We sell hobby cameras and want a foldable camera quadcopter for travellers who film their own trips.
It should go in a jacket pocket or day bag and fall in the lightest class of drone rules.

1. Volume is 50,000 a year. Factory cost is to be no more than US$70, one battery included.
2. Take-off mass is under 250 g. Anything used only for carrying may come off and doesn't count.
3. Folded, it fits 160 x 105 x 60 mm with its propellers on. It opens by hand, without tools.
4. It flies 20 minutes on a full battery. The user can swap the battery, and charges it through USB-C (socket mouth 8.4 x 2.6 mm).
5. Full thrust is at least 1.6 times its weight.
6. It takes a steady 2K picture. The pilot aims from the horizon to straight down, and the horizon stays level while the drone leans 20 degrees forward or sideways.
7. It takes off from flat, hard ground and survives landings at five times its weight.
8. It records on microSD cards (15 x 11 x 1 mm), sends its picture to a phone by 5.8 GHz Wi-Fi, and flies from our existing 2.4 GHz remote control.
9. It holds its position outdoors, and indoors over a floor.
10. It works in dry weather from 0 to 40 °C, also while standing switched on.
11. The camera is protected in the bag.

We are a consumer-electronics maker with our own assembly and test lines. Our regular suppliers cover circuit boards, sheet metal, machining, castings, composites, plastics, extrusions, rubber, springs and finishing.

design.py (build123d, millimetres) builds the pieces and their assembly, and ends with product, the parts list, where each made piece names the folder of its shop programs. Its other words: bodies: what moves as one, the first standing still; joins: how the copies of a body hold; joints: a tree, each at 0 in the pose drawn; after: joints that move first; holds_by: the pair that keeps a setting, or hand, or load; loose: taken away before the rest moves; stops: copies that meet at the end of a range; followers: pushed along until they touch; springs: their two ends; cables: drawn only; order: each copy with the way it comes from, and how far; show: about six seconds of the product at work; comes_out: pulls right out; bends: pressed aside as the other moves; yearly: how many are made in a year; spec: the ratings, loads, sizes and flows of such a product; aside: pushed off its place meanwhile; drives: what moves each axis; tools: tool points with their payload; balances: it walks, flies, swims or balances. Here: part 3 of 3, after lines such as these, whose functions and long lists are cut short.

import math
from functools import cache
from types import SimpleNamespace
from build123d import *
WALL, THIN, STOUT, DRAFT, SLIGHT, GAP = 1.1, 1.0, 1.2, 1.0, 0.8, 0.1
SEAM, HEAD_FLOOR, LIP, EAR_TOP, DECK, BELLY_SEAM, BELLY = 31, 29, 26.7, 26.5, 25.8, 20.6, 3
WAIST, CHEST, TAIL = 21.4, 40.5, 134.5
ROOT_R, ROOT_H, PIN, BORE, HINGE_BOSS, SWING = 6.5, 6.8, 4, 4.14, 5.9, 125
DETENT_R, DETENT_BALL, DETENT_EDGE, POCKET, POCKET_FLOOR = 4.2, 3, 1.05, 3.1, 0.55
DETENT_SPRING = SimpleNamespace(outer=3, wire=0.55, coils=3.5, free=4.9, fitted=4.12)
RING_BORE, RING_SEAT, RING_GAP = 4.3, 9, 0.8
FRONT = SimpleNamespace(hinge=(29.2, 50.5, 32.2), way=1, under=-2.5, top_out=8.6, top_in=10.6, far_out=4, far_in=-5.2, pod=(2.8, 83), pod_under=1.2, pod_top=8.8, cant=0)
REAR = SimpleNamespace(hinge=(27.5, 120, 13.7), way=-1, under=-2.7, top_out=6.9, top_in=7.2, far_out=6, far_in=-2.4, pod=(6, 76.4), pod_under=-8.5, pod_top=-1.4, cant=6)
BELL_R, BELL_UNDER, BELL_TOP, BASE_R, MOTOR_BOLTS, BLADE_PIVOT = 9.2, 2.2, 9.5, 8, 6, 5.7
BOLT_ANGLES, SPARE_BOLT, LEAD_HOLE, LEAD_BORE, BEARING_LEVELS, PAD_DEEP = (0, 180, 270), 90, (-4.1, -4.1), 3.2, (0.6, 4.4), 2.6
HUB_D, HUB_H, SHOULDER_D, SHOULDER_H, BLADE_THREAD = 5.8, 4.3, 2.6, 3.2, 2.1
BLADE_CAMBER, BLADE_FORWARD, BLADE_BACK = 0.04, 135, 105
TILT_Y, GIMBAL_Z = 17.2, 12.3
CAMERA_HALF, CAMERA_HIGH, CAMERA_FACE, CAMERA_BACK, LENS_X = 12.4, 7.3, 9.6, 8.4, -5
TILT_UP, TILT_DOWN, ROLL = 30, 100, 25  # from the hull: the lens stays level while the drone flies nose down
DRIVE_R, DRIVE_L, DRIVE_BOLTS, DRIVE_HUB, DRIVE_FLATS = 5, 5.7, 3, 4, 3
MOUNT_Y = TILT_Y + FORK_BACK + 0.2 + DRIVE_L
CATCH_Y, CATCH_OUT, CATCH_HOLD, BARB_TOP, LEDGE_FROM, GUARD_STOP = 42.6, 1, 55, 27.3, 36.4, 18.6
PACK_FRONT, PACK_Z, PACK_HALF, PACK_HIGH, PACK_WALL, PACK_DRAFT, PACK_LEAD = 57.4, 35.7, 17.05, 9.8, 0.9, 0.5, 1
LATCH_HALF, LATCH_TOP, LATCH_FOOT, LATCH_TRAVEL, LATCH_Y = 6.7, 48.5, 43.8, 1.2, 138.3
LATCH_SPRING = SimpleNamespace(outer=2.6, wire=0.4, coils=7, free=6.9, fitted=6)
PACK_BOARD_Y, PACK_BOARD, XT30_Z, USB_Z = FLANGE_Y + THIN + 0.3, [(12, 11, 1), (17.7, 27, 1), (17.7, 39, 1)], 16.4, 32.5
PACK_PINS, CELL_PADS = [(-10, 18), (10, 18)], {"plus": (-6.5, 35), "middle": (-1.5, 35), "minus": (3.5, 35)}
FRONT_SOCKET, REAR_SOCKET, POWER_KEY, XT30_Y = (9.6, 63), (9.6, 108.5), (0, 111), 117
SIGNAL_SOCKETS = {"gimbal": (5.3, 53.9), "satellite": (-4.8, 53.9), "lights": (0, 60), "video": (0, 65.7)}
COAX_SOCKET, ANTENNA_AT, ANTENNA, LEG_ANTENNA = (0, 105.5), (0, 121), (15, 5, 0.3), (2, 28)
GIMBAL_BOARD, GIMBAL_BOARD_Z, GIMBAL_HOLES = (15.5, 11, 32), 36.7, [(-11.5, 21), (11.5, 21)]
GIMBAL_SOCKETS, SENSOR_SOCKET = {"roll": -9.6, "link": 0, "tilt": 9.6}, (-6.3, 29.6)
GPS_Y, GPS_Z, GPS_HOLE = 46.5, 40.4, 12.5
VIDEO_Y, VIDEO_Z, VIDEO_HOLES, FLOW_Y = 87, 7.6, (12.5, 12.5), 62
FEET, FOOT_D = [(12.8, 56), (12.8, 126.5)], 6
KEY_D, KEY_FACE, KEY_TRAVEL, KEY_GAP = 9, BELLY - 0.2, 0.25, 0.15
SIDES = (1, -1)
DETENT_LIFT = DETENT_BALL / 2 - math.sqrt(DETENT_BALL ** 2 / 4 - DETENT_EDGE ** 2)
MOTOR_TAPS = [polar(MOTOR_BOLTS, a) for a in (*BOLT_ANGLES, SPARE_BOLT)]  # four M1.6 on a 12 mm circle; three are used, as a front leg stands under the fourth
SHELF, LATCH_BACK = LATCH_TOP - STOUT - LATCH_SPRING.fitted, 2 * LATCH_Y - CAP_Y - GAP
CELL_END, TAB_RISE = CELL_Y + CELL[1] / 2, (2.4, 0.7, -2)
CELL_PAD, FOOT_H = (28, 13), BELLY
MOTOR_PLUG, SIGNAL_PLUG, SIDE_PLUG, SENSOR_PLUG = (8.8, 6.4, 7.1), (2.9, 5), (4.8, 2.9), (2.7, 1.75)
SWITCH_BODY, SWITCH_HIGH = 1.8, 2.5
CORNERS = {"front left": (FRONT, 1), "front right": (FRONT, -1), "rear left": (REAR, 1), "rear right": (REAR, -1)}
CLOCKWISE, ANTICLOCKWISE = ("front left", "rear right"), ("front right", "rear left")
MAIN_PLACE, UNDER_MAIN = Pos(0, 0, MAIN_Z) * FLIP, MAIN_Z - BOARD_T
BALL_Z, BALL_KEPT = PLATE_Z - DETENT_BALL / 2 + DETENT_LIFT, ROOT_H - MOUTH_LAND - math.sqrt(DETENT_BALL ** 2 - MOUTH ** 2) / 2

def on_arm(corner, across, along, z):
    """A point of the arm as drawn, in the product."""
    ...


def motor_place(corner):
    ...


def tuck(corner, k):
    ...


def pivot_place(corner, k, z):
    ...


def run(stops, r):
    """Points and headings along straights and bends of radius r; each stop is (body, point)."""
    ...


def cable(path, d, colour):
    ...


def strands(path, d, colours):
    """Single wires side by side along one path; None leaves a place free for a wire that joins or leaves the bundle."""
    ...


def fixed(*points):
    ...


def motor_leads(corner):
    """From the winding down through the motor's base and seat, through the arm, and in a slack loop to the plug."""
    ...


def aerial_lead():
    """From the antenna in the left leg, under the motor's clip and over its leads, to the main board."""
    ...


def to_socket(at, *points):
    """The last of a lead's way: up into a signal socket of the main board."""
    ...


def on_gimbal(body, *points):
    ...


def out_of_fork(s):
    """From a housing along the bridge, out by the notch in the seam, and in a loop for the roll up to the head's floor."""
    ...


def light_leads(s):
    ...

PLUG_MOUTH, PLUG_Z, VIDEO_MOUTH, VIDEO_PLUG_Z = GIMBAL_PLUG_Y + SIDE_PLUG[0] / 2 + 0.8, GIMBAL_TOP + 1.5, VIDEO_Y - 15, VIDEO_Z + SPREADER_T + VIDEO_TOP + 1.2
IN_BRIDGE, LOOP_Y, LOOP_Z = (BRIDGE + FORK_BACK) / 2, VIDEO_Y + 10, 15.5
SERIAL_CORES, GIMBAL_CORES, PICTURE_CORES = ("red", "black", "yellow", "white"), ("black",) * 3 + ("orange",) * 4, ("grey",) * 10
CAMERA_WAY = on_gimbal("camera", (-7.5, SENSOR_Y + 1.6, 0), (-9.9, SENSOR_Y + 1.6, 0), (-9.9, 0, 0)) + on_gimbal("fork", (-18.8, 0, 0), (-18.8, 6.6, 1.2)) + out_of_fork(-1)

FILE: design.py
LEADS = [
    *[wire for corner in CORNERS for wire in motor_leads(corner)], *[wire for s in SIDES for wire in light_leads(s)],
    # Tilt motor, roll motor and the gimbal's link
    *strands(run(on_gimbal("fork", (18.8, DRIVE_R, 0), (18.8, 7.2, 0.4)) + out_of_fork(1) + fixed((10.3, 36, PLUG_Z), (GIMBAL_SOCKETS["tilt"], PLUG_MOUTH, PLUG_Z)), 1.4), 0.3, GIMBAL_CORES),
    *strands(run(fixed((-DRIVE_R, MOUNT_Y - 1, GIMBAL_Z), (-7.8, MOUNT_Y - 1, GIMBAL_Z), (-7.8, 37.6, 24), (-7.8, 37.6, PLUG_Z), (GIMBAL_SOCKETS["roll"], PLUG_MOUTH, PLUG_Z)), 2.2), 0.3, GIMBAL_CORES),
    *strands(run(fixed((0, PLUG_MOUTH, PLUG_Z), (0, 35.5, PLUG_Z), (5, 40.5, 35.5), (11.6, 45, 34)) + to_socket(SIGNAL_SOCKETS["gimbal"], (11.6, 48, 10.6)), 3.1), 0.45, SERIAL_CORES),
    # The camera's lead parts over the head's floor: its inertial sensor's four wires go to the gimbal board
    *strands(run(CAMERA_WAY + fixed((-10.3, 36, GIMBAL_BOARD_Z - 0.9), (SENSOR_SOCKET[0], 35, GIMBAL_BOARD_Z - 0.9), (SENSOR_SOCKET[0], SENSOR_SOCKET[1] + SENSOR_PLUG[0], GIMBAL_BOARD_Z - 0.9)), 1.4), 0.25, SERIAL_CORES + (None,) * len(PICTURE_CORES)),
    # Both leads to the video module lie in a loop over it, 60 longer than their way, so that the belly cover lies beside the hull while they are plugged in
    *strands(run(CAMERA_WAY + fixed((-10.3, 36, 33.2), (-12.6, 46.5, 33.2), (-12.6, 46.5, LOOP_Z), (-17.4, 55, LOOP_Z), (-17.4, LOOP_Y, LOOP_Z), (-11, LOOP_Y, LOOP_Z), (-11, VIDEO_MOUTH - 2.6, LOOP_Z),
                                    (-6.5, VIDEO_MOUTH - 2.6, VIDEO_PLUG_Z), (-6.5, VIDEO_MOUTH, VIDEO_PLUG_Z)), 1.4), 0.25, (None,) * len(SERIAL_CORES) + PICTURE_CORES),
    *strands(run(to_socket(SIGNAL_SOCKETS["video"], (0, VIDEO_MOUTH, VIDEO_PLUG_Z), (0, VIDEO_MOUTH - 2.4, VIDEO_PLUG_Z), (2.5, VIDEO_MOUTH - 2.4, LOOP_Z), (2.5, LOOP_Y, LOOP_Z), (-3, LOOP_Y, LOOP_Z),
                           (-3, VIDEO_MOUTH - 3, LOOP_Z), (-3, VIDEO_MOUTH - 3, 11.2)), 1.8), 0.45, SERIAL_CORES),
    # Satellite module with its compass, and flow camera
    *strands(run(fixed((-8.5, GPS_Y + 2, GPS_Z - 2.1), (-11.8, GPS_Y + 3, GPS_Z - 3.5)) + to_socket(SIGNAL_SOCKETS["satellite"], (-11.8, 49, 10.6)), 3.1), 0.45, SERIAL_CORES + ("green", "blue")),
    *strands(run(fixed((3, FLOW_Y + 5, BELLY + WALL + 4.6), (3, FLOW_Y + 6, BELLY + WALL + 4.6), (6.5, VIDEO_MOUTH - 1, VIDEO_PLUG_Z), (6.5, VIDEO_MOUTH, VIDEO_PLUG_Z)), 1.5), 0.3, ("orange",) * 2),
    # Antennas
    aerial_lead(), cable(run(fixed((3, VIDEO_Y + 13, VIDEO_PLUG_Z), (3, ANTENNA_AT[1], VIDEO_PLUG_Z), (3, ANTENNA_AT[1], BELLY + WALL + ANTENNA[2])), 3), 0.8, "grey"),
    # Cell tabs to the battery's board
    *[cable(run([("battery", (-x, CELL_END, z + rise)), ("battery", (-x, PACK_BOARD_Y, z))], 0), d, colour) for (x, z), rise, d, colour in zip(CELL_PADS.values(), TAB_RISE, (2, 1, 2), ("red", "white", "black"))],
]


# ---------------------------------------------------------------- the product

def copies(name, *numbers):
    return [f"{name}-{n}" for n in numbers]


def made(name, material, finish, **more):
    return {name: {"folder": name.lower().replace(" ", "_"), "material": material, "finish": finish, **more}}


def bought(name, what, material, finish, grams=None, **more):
    return {name: {"bought": what, "material": material, "finish": finish, **({"grams": grams} if grams else {}), **more}}


def tapped(d, pitch, spots, z0, z1):
    return [{"male": False, "d": d, "pitch": pitch, "from": [x, y, z0], "to": [x, y, z1]} for x, y in spots]


def put(names, way=None, travel=20):
    return {"put": names, **({"from": list(way), "travel": travel} if way else {})}


def motor_axis(corner):
    return Plane(motor_place(corner)).z_dir


def blade_copy(corner, k):
    hand, corners = ("Clockwise", CLOCKWISE) if corner in CLOCKWISE else ("Anticlockwise", ANTICLOCKWISE)
    return f"{hand} blade-{2 * corners.index(corner) + 1 + (k < 0)}"


def blade_name(corner, k):
    return f"{corner} blade {1 + (k < 0)}"


def corner_copies(corner):
    """The copies of one arm, by what they do."""
    n, title = list(CORNERS).index(corner) + 1, corner.capitalize()
    return SimpleNamespace(
        arm=f"{title} arm-1", cover=f"{title} arm cover-1", pad=copies("Leg pad", n) if n < 3 else [], antenna=copies("Leg antenna", n) if n == 1 else [], spring=f"Detent spring-{n}", ball=f"Detent ball-{n}",
        stator=[f"Motor stator-{n}", f"Motor base-{n}", *copies("Motor bearing", 2 * n - 1, 2 * n)], rotor=[f"Motor bell-{n}", f"Motor cap-{n}", f"Motor shaft-{n}"],
        motor_screws=copies("Motor screw", 3 * n - 2, 3 * n - 1, 3 * n), cover_screws=copies("Cover screw", 2 * n - 1, 2 * n), blade_screws=copies("Blade screw", 2 * n - 1, 2 * n),
        plate=f"Detent plate-{n}", ring=f"Friction ring-{n}", folded="Top shell-1" if n < 3 else "Belly cover-1", opened="Hull-1" if n < 3 else "Belly cover-1")


def blade_steps(corner):
    inner_first = sorted(SIDES, key=lambda k: k * CORNERS[corner][1] * CORNERS[corner][0].way)
    return [*(put([blade_copy(corner, k)], motor_axis(corner)) for k in inner_first), put(ARMS[corner].blade_screws, motor_axis(corner))]


def arm_group(corner):
    c, up = ARMS[corner], motor_axis(corner)
    steps = [put([c.arm]), *(put([name], FROM_ABOVE, 40) for name in c.antenna), put(c.stator + c.rotor, up), put(c.motor_screws, -up),
             put([c.ball], FROM_BELOW), put([c.spring], FROM_BELOW), put([c.cover], FROM_BELOW), put(c.cover_screws + c.pad, FROM_BELOW)]
    # In the factory all blades go on last, with the arms open; folded, the rear ones lie under the front arms
    return {"group": corner, "steps": steps + (blade_steps(corner) if CORNERS[corner][0] is REAR else [])}


def corner_joints(corner):
    arm, s = CORNERS[corner]
    first = {"after": {f"{corner.replace('rear', 'front')} arm": SWING}} if arm is REAR else {}
    return [{"name": f"{corner} arm", "type": "hinge", "on": "frame", "moves": f"{corner} arm", "at": on_arm(corner, 0, 0, ROOT_H / 2), "axis": [0, 0, -s * arm.way], "range": [0, SWING], "holds_by": [ARMS[corner].ball, ARMS[corner].plate], **first},
            {"name": f"{corner} detent", "type": "slide", "on": f"{corner} arm", "moves": f"{corner} detent", "at": on_arm(corner, -DETENT_R, 0, BALL_Z), "axis": [0, 0, 1], "range": [-DETENT_LIFT - 0.05, BALL_KEPT - BALL_Z]},
            {"name": f"{corner} rotor", "type": "hinge", "on": f"{corner} arm", "moves": f"{corner} rotor", "at": motor_place(corner).position, "axis": motor_axis(corner) * (-1 if corner in CLOCKWISE else 1),
             "after": {**first.get("after", {}), f"{corner} arm": SWING, **flung([corner])}},
            *({"name": blade_name(corner, k), "type": "hinge", "on": f"{corner} rotor", "moves": blade_name(corner, k), "at": pivot_place(corner, k, HUB_H / 2).position, "axis": motor_axis(corner) * k, "range": blade_range(corner, k),
               "holds_by": "load",  # nothing grips a blade: the spin flings it out
               "after": {**first.get("after", {}), f"{corner} arm": SWING, blade_name(corner, -k): flung([corner])[blade_name(corner, -k)]}} for k in SIDES)]


def blade_range(corner, k):
    """From flight, a blade swings forward until it meets its twin, and back until it meets the bell."""
    straight, leads = 90 - k * tuck(corner, k), (k > 0) == (corner in ANTICLOCKWISE)
    return [straight - BLADE_BACK, straight + BLADE_FORWARD] if leads else [straight - BLADE_FORWARD, straight + BLADE_BACK]


def flung(corners):
    return {blade_name(c, k): 90 - k * tuck(c, k) for c in corners for k in SIDES}


def spin(turns):
    return {f"{c} rotor": 360 * turns for c in CORNERS}


ARMS = {corner: corner_copies(corner) for corner in CORNERS}
FROM_ABOVE, FROM_BELOW, FROM_AHEAD, FROM_BEHIND = (0, 0, 1), (0, 0, -1), (0, -1, 0), (0, 1, 0)
PAINT, GREY, BLACK, GUARD_OFF = "#a6a6a8 paint", "#a6a6a8 plastic", "#1c1c1e plastic", 45
MOTOR, GIMBAL_MOTOR, SWITCH = "brushless outrunner motor 1503 2500 KV 7.4 V 3 A, sensorless", "brushless gimbal motor 1003 7.4 V 0.5 A with Hall sensors", "tactile switch PTS810 16 V 50 mA"
PAINTED = ["Hull", "Top shell", "Belly cover", "Front left arm", "Front right arm", "Rear left arm", "Rear right arm", "Front left arm cover", "Front right arm cover", "Rear left arm cover", "Rear right arm cover"]
BLACKS = ["Grille", "Gimbal mount", "Upper fork", "Lower fork", "Camera front", "Camera back"]
PIECES = [
    *(made(name, "PC-ABS", PAINT) for name in PAINTED), *(made(name, "PC-ABS", BLACK) for name in BLACKS),
    *(made(name, "PC-ABS", GREY) for name in ("Battery latch", "Power button")), *(made(name, "PC-ABS V0", GREY) for name in ("Battery case", "Cell holder")), made("Battery cap", "PC-ABS V0", PAINT), made("Detent plate", "stainless spring steel 301", "stainless steel"),
    *(made(f"{side} lens", "PC", "#0a96ff plastic") for side in ("Left", "Right")), *(made(f"{hand} blade", "PA6-GF30", "#48484a plastic") for hand in ("Clockwise", "Anticlockwise")),
    made("Camera guard", "PC", "#18181a clear", flexible=True), made("Camera window", "PC", "clear"), made("Flow window", "PC", "clear"),
    made("Isolator", "silicone", "dark grey rubber"), made("Leg pad", "rubber", "dark grey rubber"), made("Cell pad", "foam", "black foam"), made("Heat spreader", "aluminium 6063-T6", "black aluminium"),
    made("Detent spring", "spring steel", "steel"), made("Latch spring", "stainless steel 304", "stainless steel"), *(made(f"{name} board", "FR4", "green") for name in ("Main", "Gimbal", "Light", "Battery")),
    bought("Motor base", MOTOR, "aluminium", "black aluminium", 1.3, threads=tapped(1.6, 0.35, MOTOR_TAPS, 0, 2)), bought("Motor bearing", MOTOR, "steel", "steel", 0.2),
    bought("Motor stator", MOTOR, "copper", "copper", 3.3), bought("Motor bell", MOTOR, "steel", "#8c8c8e paint", 2.9), bought("Motor shaft", MOTOR, "steel", "steel", 0.3),
    bought("Motor cap", MOTOR, "aluminium", "#1c1c1e paint", 0.6, threads=tapped(2, 0.4, [(k * BLADE_PIVOT, 0) for k in SIDES], BELL_TOP, BELL_TOP - PAD_DEEP)),
    bought("Gimbal stator", GIMBAL_MOTOR, "steel", "black aluminium", 1.6, threads=tapped(1.6, 0.35, [(s * DRIVE_BOLTS, 0) for s in SIDES], 0, 2.4)), bought("Gimbal rotor", GIMBAL_MOTOR, "steel", "steel", 1.2),
    *(bought(f"Bearing {which} ring", "ball bearing MR85ZZ 5 x 8 x 2.5", "steel", "steel") for which in ("outer", "inner")),

    bought("Blade screw", "shoulder screw M2, shoulder 2.6 x 3.2, cross recess, with thread lock", "steel", "blackened steel", threads=[{"male": True, "d": 2, "pitch": 0.4, "from": [0, 0, -SHOULDER_H], "to": [0, 0, -SHOULDER_H - BLADE_THREAD]}]),
    *({name: {"bought": "ISO7045 M1.6x3"}} for name in ("Motor screw", "Roll motor screw")),  # bought with a patch of thread lock
    *({f"{name} screw": {"bought": f"TAPPING 1.7x{length}"}} for length, names in ((5, ("Cover", "Module", "Fork", "Board")), (6, ("Shell", "Camera", "Video")), (10, ("Hinge",)), (12, ("Tail",))) for name in names),
    {"Detent ball": {"bought": f"BALL {DETENT_BALL}"}, "Foot": {"bought": f"FOOT {FOOT_D}x{FOOT_H}"}},
    bought("Friction ring", f"nylon washer {RING_BORE} x {RING_SEAT} x {RING_GAP}", "PA6", BLACK),
    bought("Thermal pad", "self-adhesive thermal pad 12 x 12 x 0.5, 3 W/mK", "silicone", "blue rubber"),
    bought("Camera module", "camera module 2560 x 1440, 70 degree diagonal f/2.8 lens, with I2C inertial sensor, 3.3 V 0.5 W", "glass", "#141c30 plastic", 3.5),
    bought("Video module", "video encoder module with 5.8 GHz Wi-Fi and microSD slot, 5 V 2 W", "FR4", "dark green plastic", 7),
    bought("Satellite module", "GPS, GLONASS and BDS receiver module with compass, 3.3 V 0.1 W", "ceramic", "beige plastic", 7),
    bought("Flow camera", "optical flow camera module 3.3 V 0.1 W", "glass", BLACK, 1), bought("Antenna", "self-adhesive flexible antenna 5.8 GHz with U.FL lead", "FR4", BLACK),
    bought("Leg antenna", "coaxial wire antenna 2.4 GHz with U.FL lead", "PVC", BLACK),
    bought("Cell", "lithium polymer pouch cell 753070, 3.7 V 1600 mAh 15 C", "aluminium", "aluminium", 33),
    bought("Motor plug", "Molex CLIK-Mate 1.5 socket and plug, 3-way, 3 A", "PA6", "white plastic", 0.3), bought("Signal plug", "JST SH upright socket and plug, 4-way, 1 A", "PA6", "white plastic", 0.15),
    bought("Gimbal motor plug", "JST SH side socket and plug, 7-way, 1 A", "PA6", "white plastic", 0.2), bought("Gimbal link plug", "JST SH side socket and plug, 4-way, 1 A", "PA6", "white plastic", 0.15),
    bought("Gimbal supply plug", "JST SH upright socket and plug, 5-way, 1 A", "PA6", "white plastic", 0.18), bought("Light plug", "JST SH upright socket and plug, 2-way, 1 A", "PA6", "white plastic", 0.1),
    bought("Satellite plug", "JST SH upright socket and plug, 6-way, 1 A", "PA6", "white plastic", 0.2), bought("Sensor plug", "JST SUR side socket and plug, 4-way, 0.5 A", "PA6", "white plastic", 0.05),
    bought("Battery plug", "XT30PW-M connector 15 A", "PA6", "yellow plastic", 1.3), bought("Battery socket", "XT30UPB-F connector 15 A", "PA6", "yellow plastic", 1.1),
    bought("Power switch", SWITCH, "steel", "steel", 0.1), bought("Switch plunger", SWITCH, "PA6", BLACK),
]
MAIN_PLUGS = [*copies("Motor plug", 1, 2, 3, 4), "Signal plug-1", "Gimbal supply plug-1", "Light plug-1", "Satellite plug-1", "Battery plug-1"]
GIMBAL_PLUGS = [*copies("Gimbal motor plug", 1, 2), "Gimbal link plug-1"]

product = {
    "name": "Folding camera quadcopter",
    "yearly": 50000,
    "pieces": {name: entry for piece in PIECES for name, entry in piece.items()},
    "bodies": {
        "frame": ["Hull-1"],
        **{f"{corner} arm": [c.arm, c.cover, c.spring, *c.pad, *c.antenna, *c.stator, *c.motor_screws, *c.cover_screws] for corner, c in ARMS.items()},
        **{f"{corner} detent": [c.ball] for corner, c in ARMS.items()},
        **{f"{corner} rotor": c.rotor + c.blade_screws for corner, c in ARMS.items()},
        **{blade_name(corner, k): [blade_copy(corner, k)] for corner in CORNERS for k in SIDES},
        "fork": ["Upper fork-1", "Lower fork-1", "Gimbal rotor-1", "Gimbal stator-2", "Bearing outer ring-1", *copies("Fork screw", 1, 2)],
        "camera": ["Camera front-1", "Camera back-1", "Camera module-1", "Camera window-1", "Gimbal rotor-2", "Bearing inner ring-1", *copies("Camera screw", 1, 2)],
        "guard": ["Camera guard-1"],
        "battery": ["Battery case-1", "Battery cap-1", "Battery board-1", "Battery socket-1", "Latch spring-1", "Cell holder-1", *copies("Cell", 1, 2), *copies("Cell pad", 1, 2, 3)],
        "latch": ["Battery latch-1"],
        "button": ["Power button-1"],
        "plunger": ["Switch plunger-1"],
    },
    "joins": [
        *([f"{side} lens-1", "Grille-1", "glue"] for side in ("Left", "Right")), ["Leg pad-1", "Front left arm-1", "glue"], ["Leg pad-2", "Front right arm-1", "glue"],
        *([name, "Belly cover-1", "glue"] for name in (*copies("Foot", 1, 2, 3, 4), "Antenna-1", "Flow camera-1", "Flow window-1")),
        *([c.cover, c.arm, "glue"] for c in ARMS.values()), ["Leg antenna-1", "Front left arm-1", "glue"], *([name, "Hull-1", "glue"] for name in ("Grille-1", *copies("Light board", 1, 2))),
        *([c.plate, "Top shell-1" if CORNERS[corner][0] is FRONT else "Hull-1", "press"] for corner, c in ARMS.items()),
        *([name, other, "snap"] for name in copies("Isolator", 1, 2, 3, 4) for other in ("Hull-1", "Gimbal mount-1")),  # their soft heads are pulled through the holes by the tails
        ["Thermal pad-1", "Heat spreader-1", "glue"], ["Camera window-1", "Camera front-1", "glue"], ["Gimbal rotor-2", "Camera front-1", "glue"], ["Gimbal rotor-1", "Lower fork-1", "glue"], ["Gimbal stator-2", "Lower fork-1", "glue"], ["Bearing inner ring-1", "Camera front-1", "glue"],
        *([name, "Main board-1", "solder"] for name in (*MAIN_PLUGS, "Power switch-1")), *([name, "Gimbal board-1", "solder"] for name in (*GIMBAL_PLUGS, "Sensor plug-1")), ["Battery socket-1", "Battery board-1", "solder"],
        ["Cell pad-1", "Battery case-1", "glue"], *([name, "Cell pad-1", "glue"] for name in copies("Cell", 1, 2)), ["Cell-1", "Cell-2", "glue"], ["Cell pad-2", "Cell-1", "glue"], ["Cell pad-3", "Cell-2", "glue"], ["Cell holder-1", "Cell-2", "glue"],  # adhesive tape
        ["Battery cap-1", "Battery case-1", "weld"],  # ultrasonic; the cap is drawn as welded, without its energy director
    ],
    "joints": [
        *(joint for corner in CORNERS for joint in corner_joints(corner)),
        {"name": "guard", "type": "slide", "on": "frame", "moves": "guard", "at": [0, CATCH_Y, HEAD_FLOOR - 4], "axis": FROM_AHEAD, "range": [0, GUARD_OFF], "loose": True},  # its ears snap over two catches
        {"name": "roll", "type": "hinge", "on": "frame", "moves": "fork", "at": [0, MOUNT_Y - DRIVE_L / 2, GIMBAL_Z], "axis": [0, 1, 0], "range": [-ROLL, ROLL], "after": {"guard": GUARD_OFF}},
        {"name": "tilt", "type": "hinge", "on": "fork", "moves": "camera", "at": [0, TILT_Y, GIMBAL_Z], "axis": [1, 0, 0], "range": [-TILT_UP, TILT_DOWN], "after": {"guard": GUARD_OFF}},
        {"name": "battery", "type": "slide", "on": "frame", "moves": "battery", "at": [0, TAIL - 30, PACK_Z], "axis": FROM_BEHIND, "range": [0, 85], "comes_out": True, "after": {"latch": LATCH_TRAVEL}, "holds_by": ["Battery latch-1", "Top shell-1"]},
        {"name": "latch", "type": "slide", "on": "battery", "moves": "latch", "at": [0, LATCH_Y, LATCH_FOOT + 2], "axis": FROM_BELOW, "range": [0, LATCH_TRAVEL]},
        {"name": "button", "type": "slide", "on": "frame", "moves": "button", "at": [*POWER_KEY, BELLY + WALL], "axis": FROM_ABOVE, "range": [0, KEY_GAP + KEY_TRAVEL], "holds_by": "hand"},
        {"name": "plunger", "type": "slide", "on": "frame", "moves": "plunger", "at": [*POWER_KEY, UNDER_MAIN - SWITCH_BODY], "axis": FROM_ABOVE, "range": [0, KEY_TRAVEL]},  # the switch's own dome springs it back
    ],
    "stops": [
        *({"joint": f"{corner} arm", "at": at, "between": [c.arm, other]} for corner, c in ARMS.items() for at, other in ((0, c.folded), (SWING, c.opened))),  # an open front arm meets the top shell too
        {"joint": "battery", "at": 0, "between": ["Battery case-1", "Hull-1"]},  # its flange on the tail
        {"joint": "latch", "at": 0, "between": ["Battery latch-1", "Battery cap-1"]}, {"joint": "latch", "at": LATCH_TRAVEL, "between": ["Battery latch-1", "Battery cap-1"]},
        {"joint": "button", "at": 0, "between": ["Power button-1", "Belly cover-1"]}, {"joint": "plunger", "at": KEY_TRAVEL, "between": ["Switch plunger-1", "Power switch-1"]},
    ],
    "followers": [
        *({"joint": f"{corner} detent", "between": [c.ball, c.plate], "toward": 1} for corner, c in ARMS.items()),
        {"joint": "plunger", "between": ["Switch plunger-1", "Power button-1"], "toward": -1},
    ],
    "bends": [["Camera guard-1", "Hull-1"]],
    "springs": [
        *({"copy": c.spring, "from": [f"{corner} arm", on_arm(corner, -DETENT_R, 0, POCKET_FLOOR)], "to": [f"{corner} detent", on_arm(corner, -DETENT_R, 0, POCKET_FLOOR + DETENT_SPRING.fitted)]} for corner, c in ARMS.items()),
        {"copy": "Latch spring-1", "from": ["battery", [0, LATCH_Y, SHELF]], "to": ["latch", [0, LATCH_Y, SHELF + LATCH_SPRING.fitted]]},
    ],
    # Rotors: 2500 rpm a volt is 3.8 mN m an ampere, 2 A for good and 3 A at most. A pair of blades hovers (0.61 N) at 8700 rpm and 5.9 mN m,
    # and gives 1.1 N at 11700 rpm and 10.7 mN m, where the processor limits it. Gimbal: 5 mN m an ampere, 0.3 A for good and 0.5 A at most.
    "drives": [
        *({"joint": f"{corner} rotor", "by": [c.stator[0], c.rotor[0]], "rated": 0.007, "peak": 0.0108, "speed": 70200, "brake": False} for corner, c in ARMS.items()),
        *({"joint": axis, "by": [f"Gimbal stator-{n}", f"Gimbal rotor-{n}"], "rated": 0.0015, "peak": 0.0025, "speed": 120, "brake": False} for n, axis in ((1, "roll"), (2, "tilt"))),
    ],
    "tools": [{"on": "Camera module-1", "at": [LENS_X, TILT_Y - CAMERA_FACE, GIMBAL_Z], "payload_kg": 0}],
    "balances": True,
    # Rails
    #   7.4 V, 13 A at most: two cells, by their tabs to the battery board (15 A fuse, protection, thermistor, balancing USB-C charger), and by the XT30 to the main board.
    #   7.4 V, 1 A: through a resettable fuse and a load switch on the main board, for the gimbal board, which makes its own 3.3 V.
    #   5 V, 1 A: step-down converter on the main board, for the video module, the nose lights and the 3.3 V.
    #   3.3 V, 0.3 A: regulator on the main board, for processor, rotor controllers, inertial unit, barometer, satellite module, and the radio with its 20 dBm amplifier.
    #   Switched off, every rail is dead and resistors hold the bridges open; the main board takes 0.06 mA.
    # Loads
    #   Four rotor motors, 3 A each: on the main board six transistors, a shunt with its amplifier and a sensorless controller each, which holds the current to 3 A and stops a blocked rotor;
    #   three wires through arm and hinge to a motor plug, whose housing goes on after the wires are threaded.
    #   Roll and tilt motors with their Hall sensors, 0.5 A each: a bridge each on the gimbal board, three phase and four Hall wires to a gimbal motor plug.
    #   The camera's inertial sensor: supply and I2C by four wires to the sensor plug of the gimbal board, which closes the loop on it.
    #   Camera: ten micro-coaxial leads (supply, clock, control and two lanes) to the video module; their plug, 4.4 x 1.2, passes through the tilt bearing. Flow camera: flexible strip to the video module.
    #   Video module: supply and serial line by four wires to the signal plug. Gimbal board: the same to the gimbal supply plug, whose fifth way is empty and keys it.
    #   Satellite module: supply, serial line and the compass's I2C by six wires to the satellite plug.
    #   Nose lights: two wires of 32 AWG each, crimped in pairs into the two ways of the light plug. Antennas: coaxial leads from the main board to the left leg, and from the video module to the belly's floor.
    # Stop: the power button resets all four rotor controllers through a transistor, whatever the processor does, and their bridges open; held for two seconds, it switches the drone off.
    #   The radio's stop command makes the processor take their speed signals away. There are no brakes.
    "cables": LEADS,
    "order": [
        *(arm_group(corner) for corner in CORNERS),
        {"group": "camera", "steps": [put(["Camera front-1"]), put(["Camera window-1"], FROM_AHEAD), put(["Camera module-1"], FROM_BEHIND), put(["Gimbal rotor-2", "Gimbal stator-2"], (1, 0, 0)), put(["Camera back-1"], FROM_BEHIND),
                                      put(copies("Camera screw", 1, 2), FROM_BEHIND), put(["Bearing inner ring-1", "Bearing outer ring-1"], (-1, 0, 0))]},
        {"group": "gimbal", "steps": [put(["Lower fork-1"]), put(["@camera"], FROM_ABOVE), put(["Gimbal rotor-1", "Gimbal stator-1"], FROM_ABOVE), put(["Upper fork-1"], FROM_ABOVE), put(copies("Fork screw", 1, 2), FROM_BELOW)]},
        {"group": "gimbal board", "steps": [put(["Gimbal board-1"]), put(GIMBAL_PLUGS, FROM_ABOVE), put(["Sensor plug-1"], FROM_BELOW)]},
        {"group": "mount", "steps": [put(["Gimbal mount-1"]), put(copies("Isolator", 1, 2, 3, 4), FROM_BELOW), put(["@gimbal board"], FROM_ABOVE), put(copies("Module screw", 1, 2), FROM_ABOVE)]},
        {"group": "grille", "steps": [put(["Grille-1"]), put(["Left lens-1", "Right lens-1"], FROM_BEHIND)]},
        {"group": "hull", "steps": [put(["Hull-1"]), put(copies("Detent plate", 3, 4), FROM_BELOW), put(["@mount"], FROM_ABOVE, 40), put(["@gimbal"], FROM_AHEAD, 45), put(copies("Roll motor screw", 1, 2), FROM_BEHIND),
                                    put(copies("Light board", 1, 2), FROM_ABOVE), put(["@grille"], FROM_ABOVE)]},
        {"group": "main board", "steps": [put(["Main board-1"]), put(MAIN_PLUGS, FROM_BELOW), put(["Power switch-1", "Switch plunger-1"], FROM_BELOW)]},
        {"group": "belly", "steps": [put(["Belly cover-1"]), put(["Flow camera-1", "Power button-1", "Heat spreader-1", "Antenna-1"], FROM_ABOVE), put(["Thermal pad-1"], FROM_ABOVE), put(["Video module-1"], FROM_ABOVE), put(copies("Video screw", 1, 2, 3, 4), FROM_ABOVE),
                                     put(["Flow window-1", *copies("Foot", 1, 2, 3, 4)], FROM_BELOW)]},
        {"group": "cells", "steps": [put(["Cell-2"]), put(["Cell-1"], FROM_ABOVE), put(["Cell pad-1"], FROM_AHEAD), put(["Cell pad-2"], FROM_ABOVE), put(["Cell pad-3"], FROM_BELOW), put(["Cell holder-1"], FROM_BEHIND)]},
        {"group": "battery board", "steps": [put(["Battery board-1"]), put(["Battery socket-1"], FROM_AHEAD)]},
        {"group": "latch", "steps": [put(["Battery latch-1"]), put(["Latch spring-1"], FROM_BELOW)]},
        {"group": "cap", "steps": [put(["Battery cap-1"]), put(["@latch"], FROM_AHEAD)]},
        {"group": "battery", "steps": [put(["Battery case-1"]), put(["@cells"], FROM_BEHIND, 85), put(["@battery board"], FROM_BEHIND), put(["@cap"], FROM_BEHIND)]},
        # The drone is built on its back, in a nest that carries the pods: the hinge pins point up, and each arm, with its ball shut in, and each washer drops over one and stays there
        {"group": "drone", "steps": [
            put(["Top shell-1"]), put(["Satellite module-1", *copies("Detent plate", 1, 2)], FROM_BELOW), put(copies("Module screw", 3, 4), FROM_BELOW),
            put(["@front left"], FROM_BELOW, 30), put(["@front right"], FROM_BELOW, 30), put(copies("Friction ring", 1, 2), FROM_BELOW),
            put(["@hull"], FROM_BELOW, 50), put(copies("Shell screw", 1, 2) + copies("Hinge screw", 1, 2) + copies("Tail screw", 1, 2), FROM_BELOW),
            put(["@main board"], FROM_BELOW, 25), put(copies("Board screw", 1, 2, 3, 4), FROM_BELOW),
            put(["@rear left"], FROM_BELOW, 30), put(["@rear right"], FROM_BELOW, 30), put(copies("Friction ring", 3, 4), FROM_BELOW),
            put(["@belly"], FROM_BELOW, 25), put(copies("Shell screw", 3, 4) + copies("Hinge screw", 3, 4), FROM_BELOW),
            *blade_steps("front left"), *blade_steps("front right")]},
        put(["@battery"]), {**put(["@drone"], FROM_AHEAD, 90), "aside": {"Battery latch-1": [0, 0, -LATCH_TRAVEL]}}, put(["Camera guard-1"], FROM_AHEAD, 50),
    ],
    "show": [
        {"move": {"guard": GUARD_OFF}, "seconds": 0.6},
        {"move": {"front left arm": SWING, "front right arm": SWING}, "seconds": 0.9},
        {"move": {"rear left arm": SWING, "rear right arm": SWING}, "seconds": 0.9},
        {"light": True, "seconds": 0.2},
        {"move": flung(CORNERS), "seconds": 0.5},
        {"move": {**spin(3), "tilt": 90}, "seconds": 1.2, "steady": True},
        {"move": {**spin(6), "tilt": -20, "roll": 20}, "seconds": 1.2, "steady": True},
        {"move": {**spin(9), "tilt": 0, "roll": -20}, "seconds": 1.2, "steady": True},
    ],
    # The mass is that at take-off, without the guard
    "spec": {"size": [145, None, 56], "grams": 249, "volts": 7.4, "watts": 35, "run_hours": 0.33,
             # Full thrust at each rotor, and each leg's share of a landing at five times the weight.
             # All 12 N of it on one rear pod is a passing knock, not a rating: about 27 MPa in the arm's root and 30 in the hinge pin, where PC-ABS yields at 52.
             "loads": [*({"on": c.rotor[1], "newtons": 1.1, "way": [0, 0, 1]} for c in ARMS.values()), *({"on": name, "newtons": 3, "way": [0, 0, 1]} for name in copies("Leg pad", 1, 2))]},
}
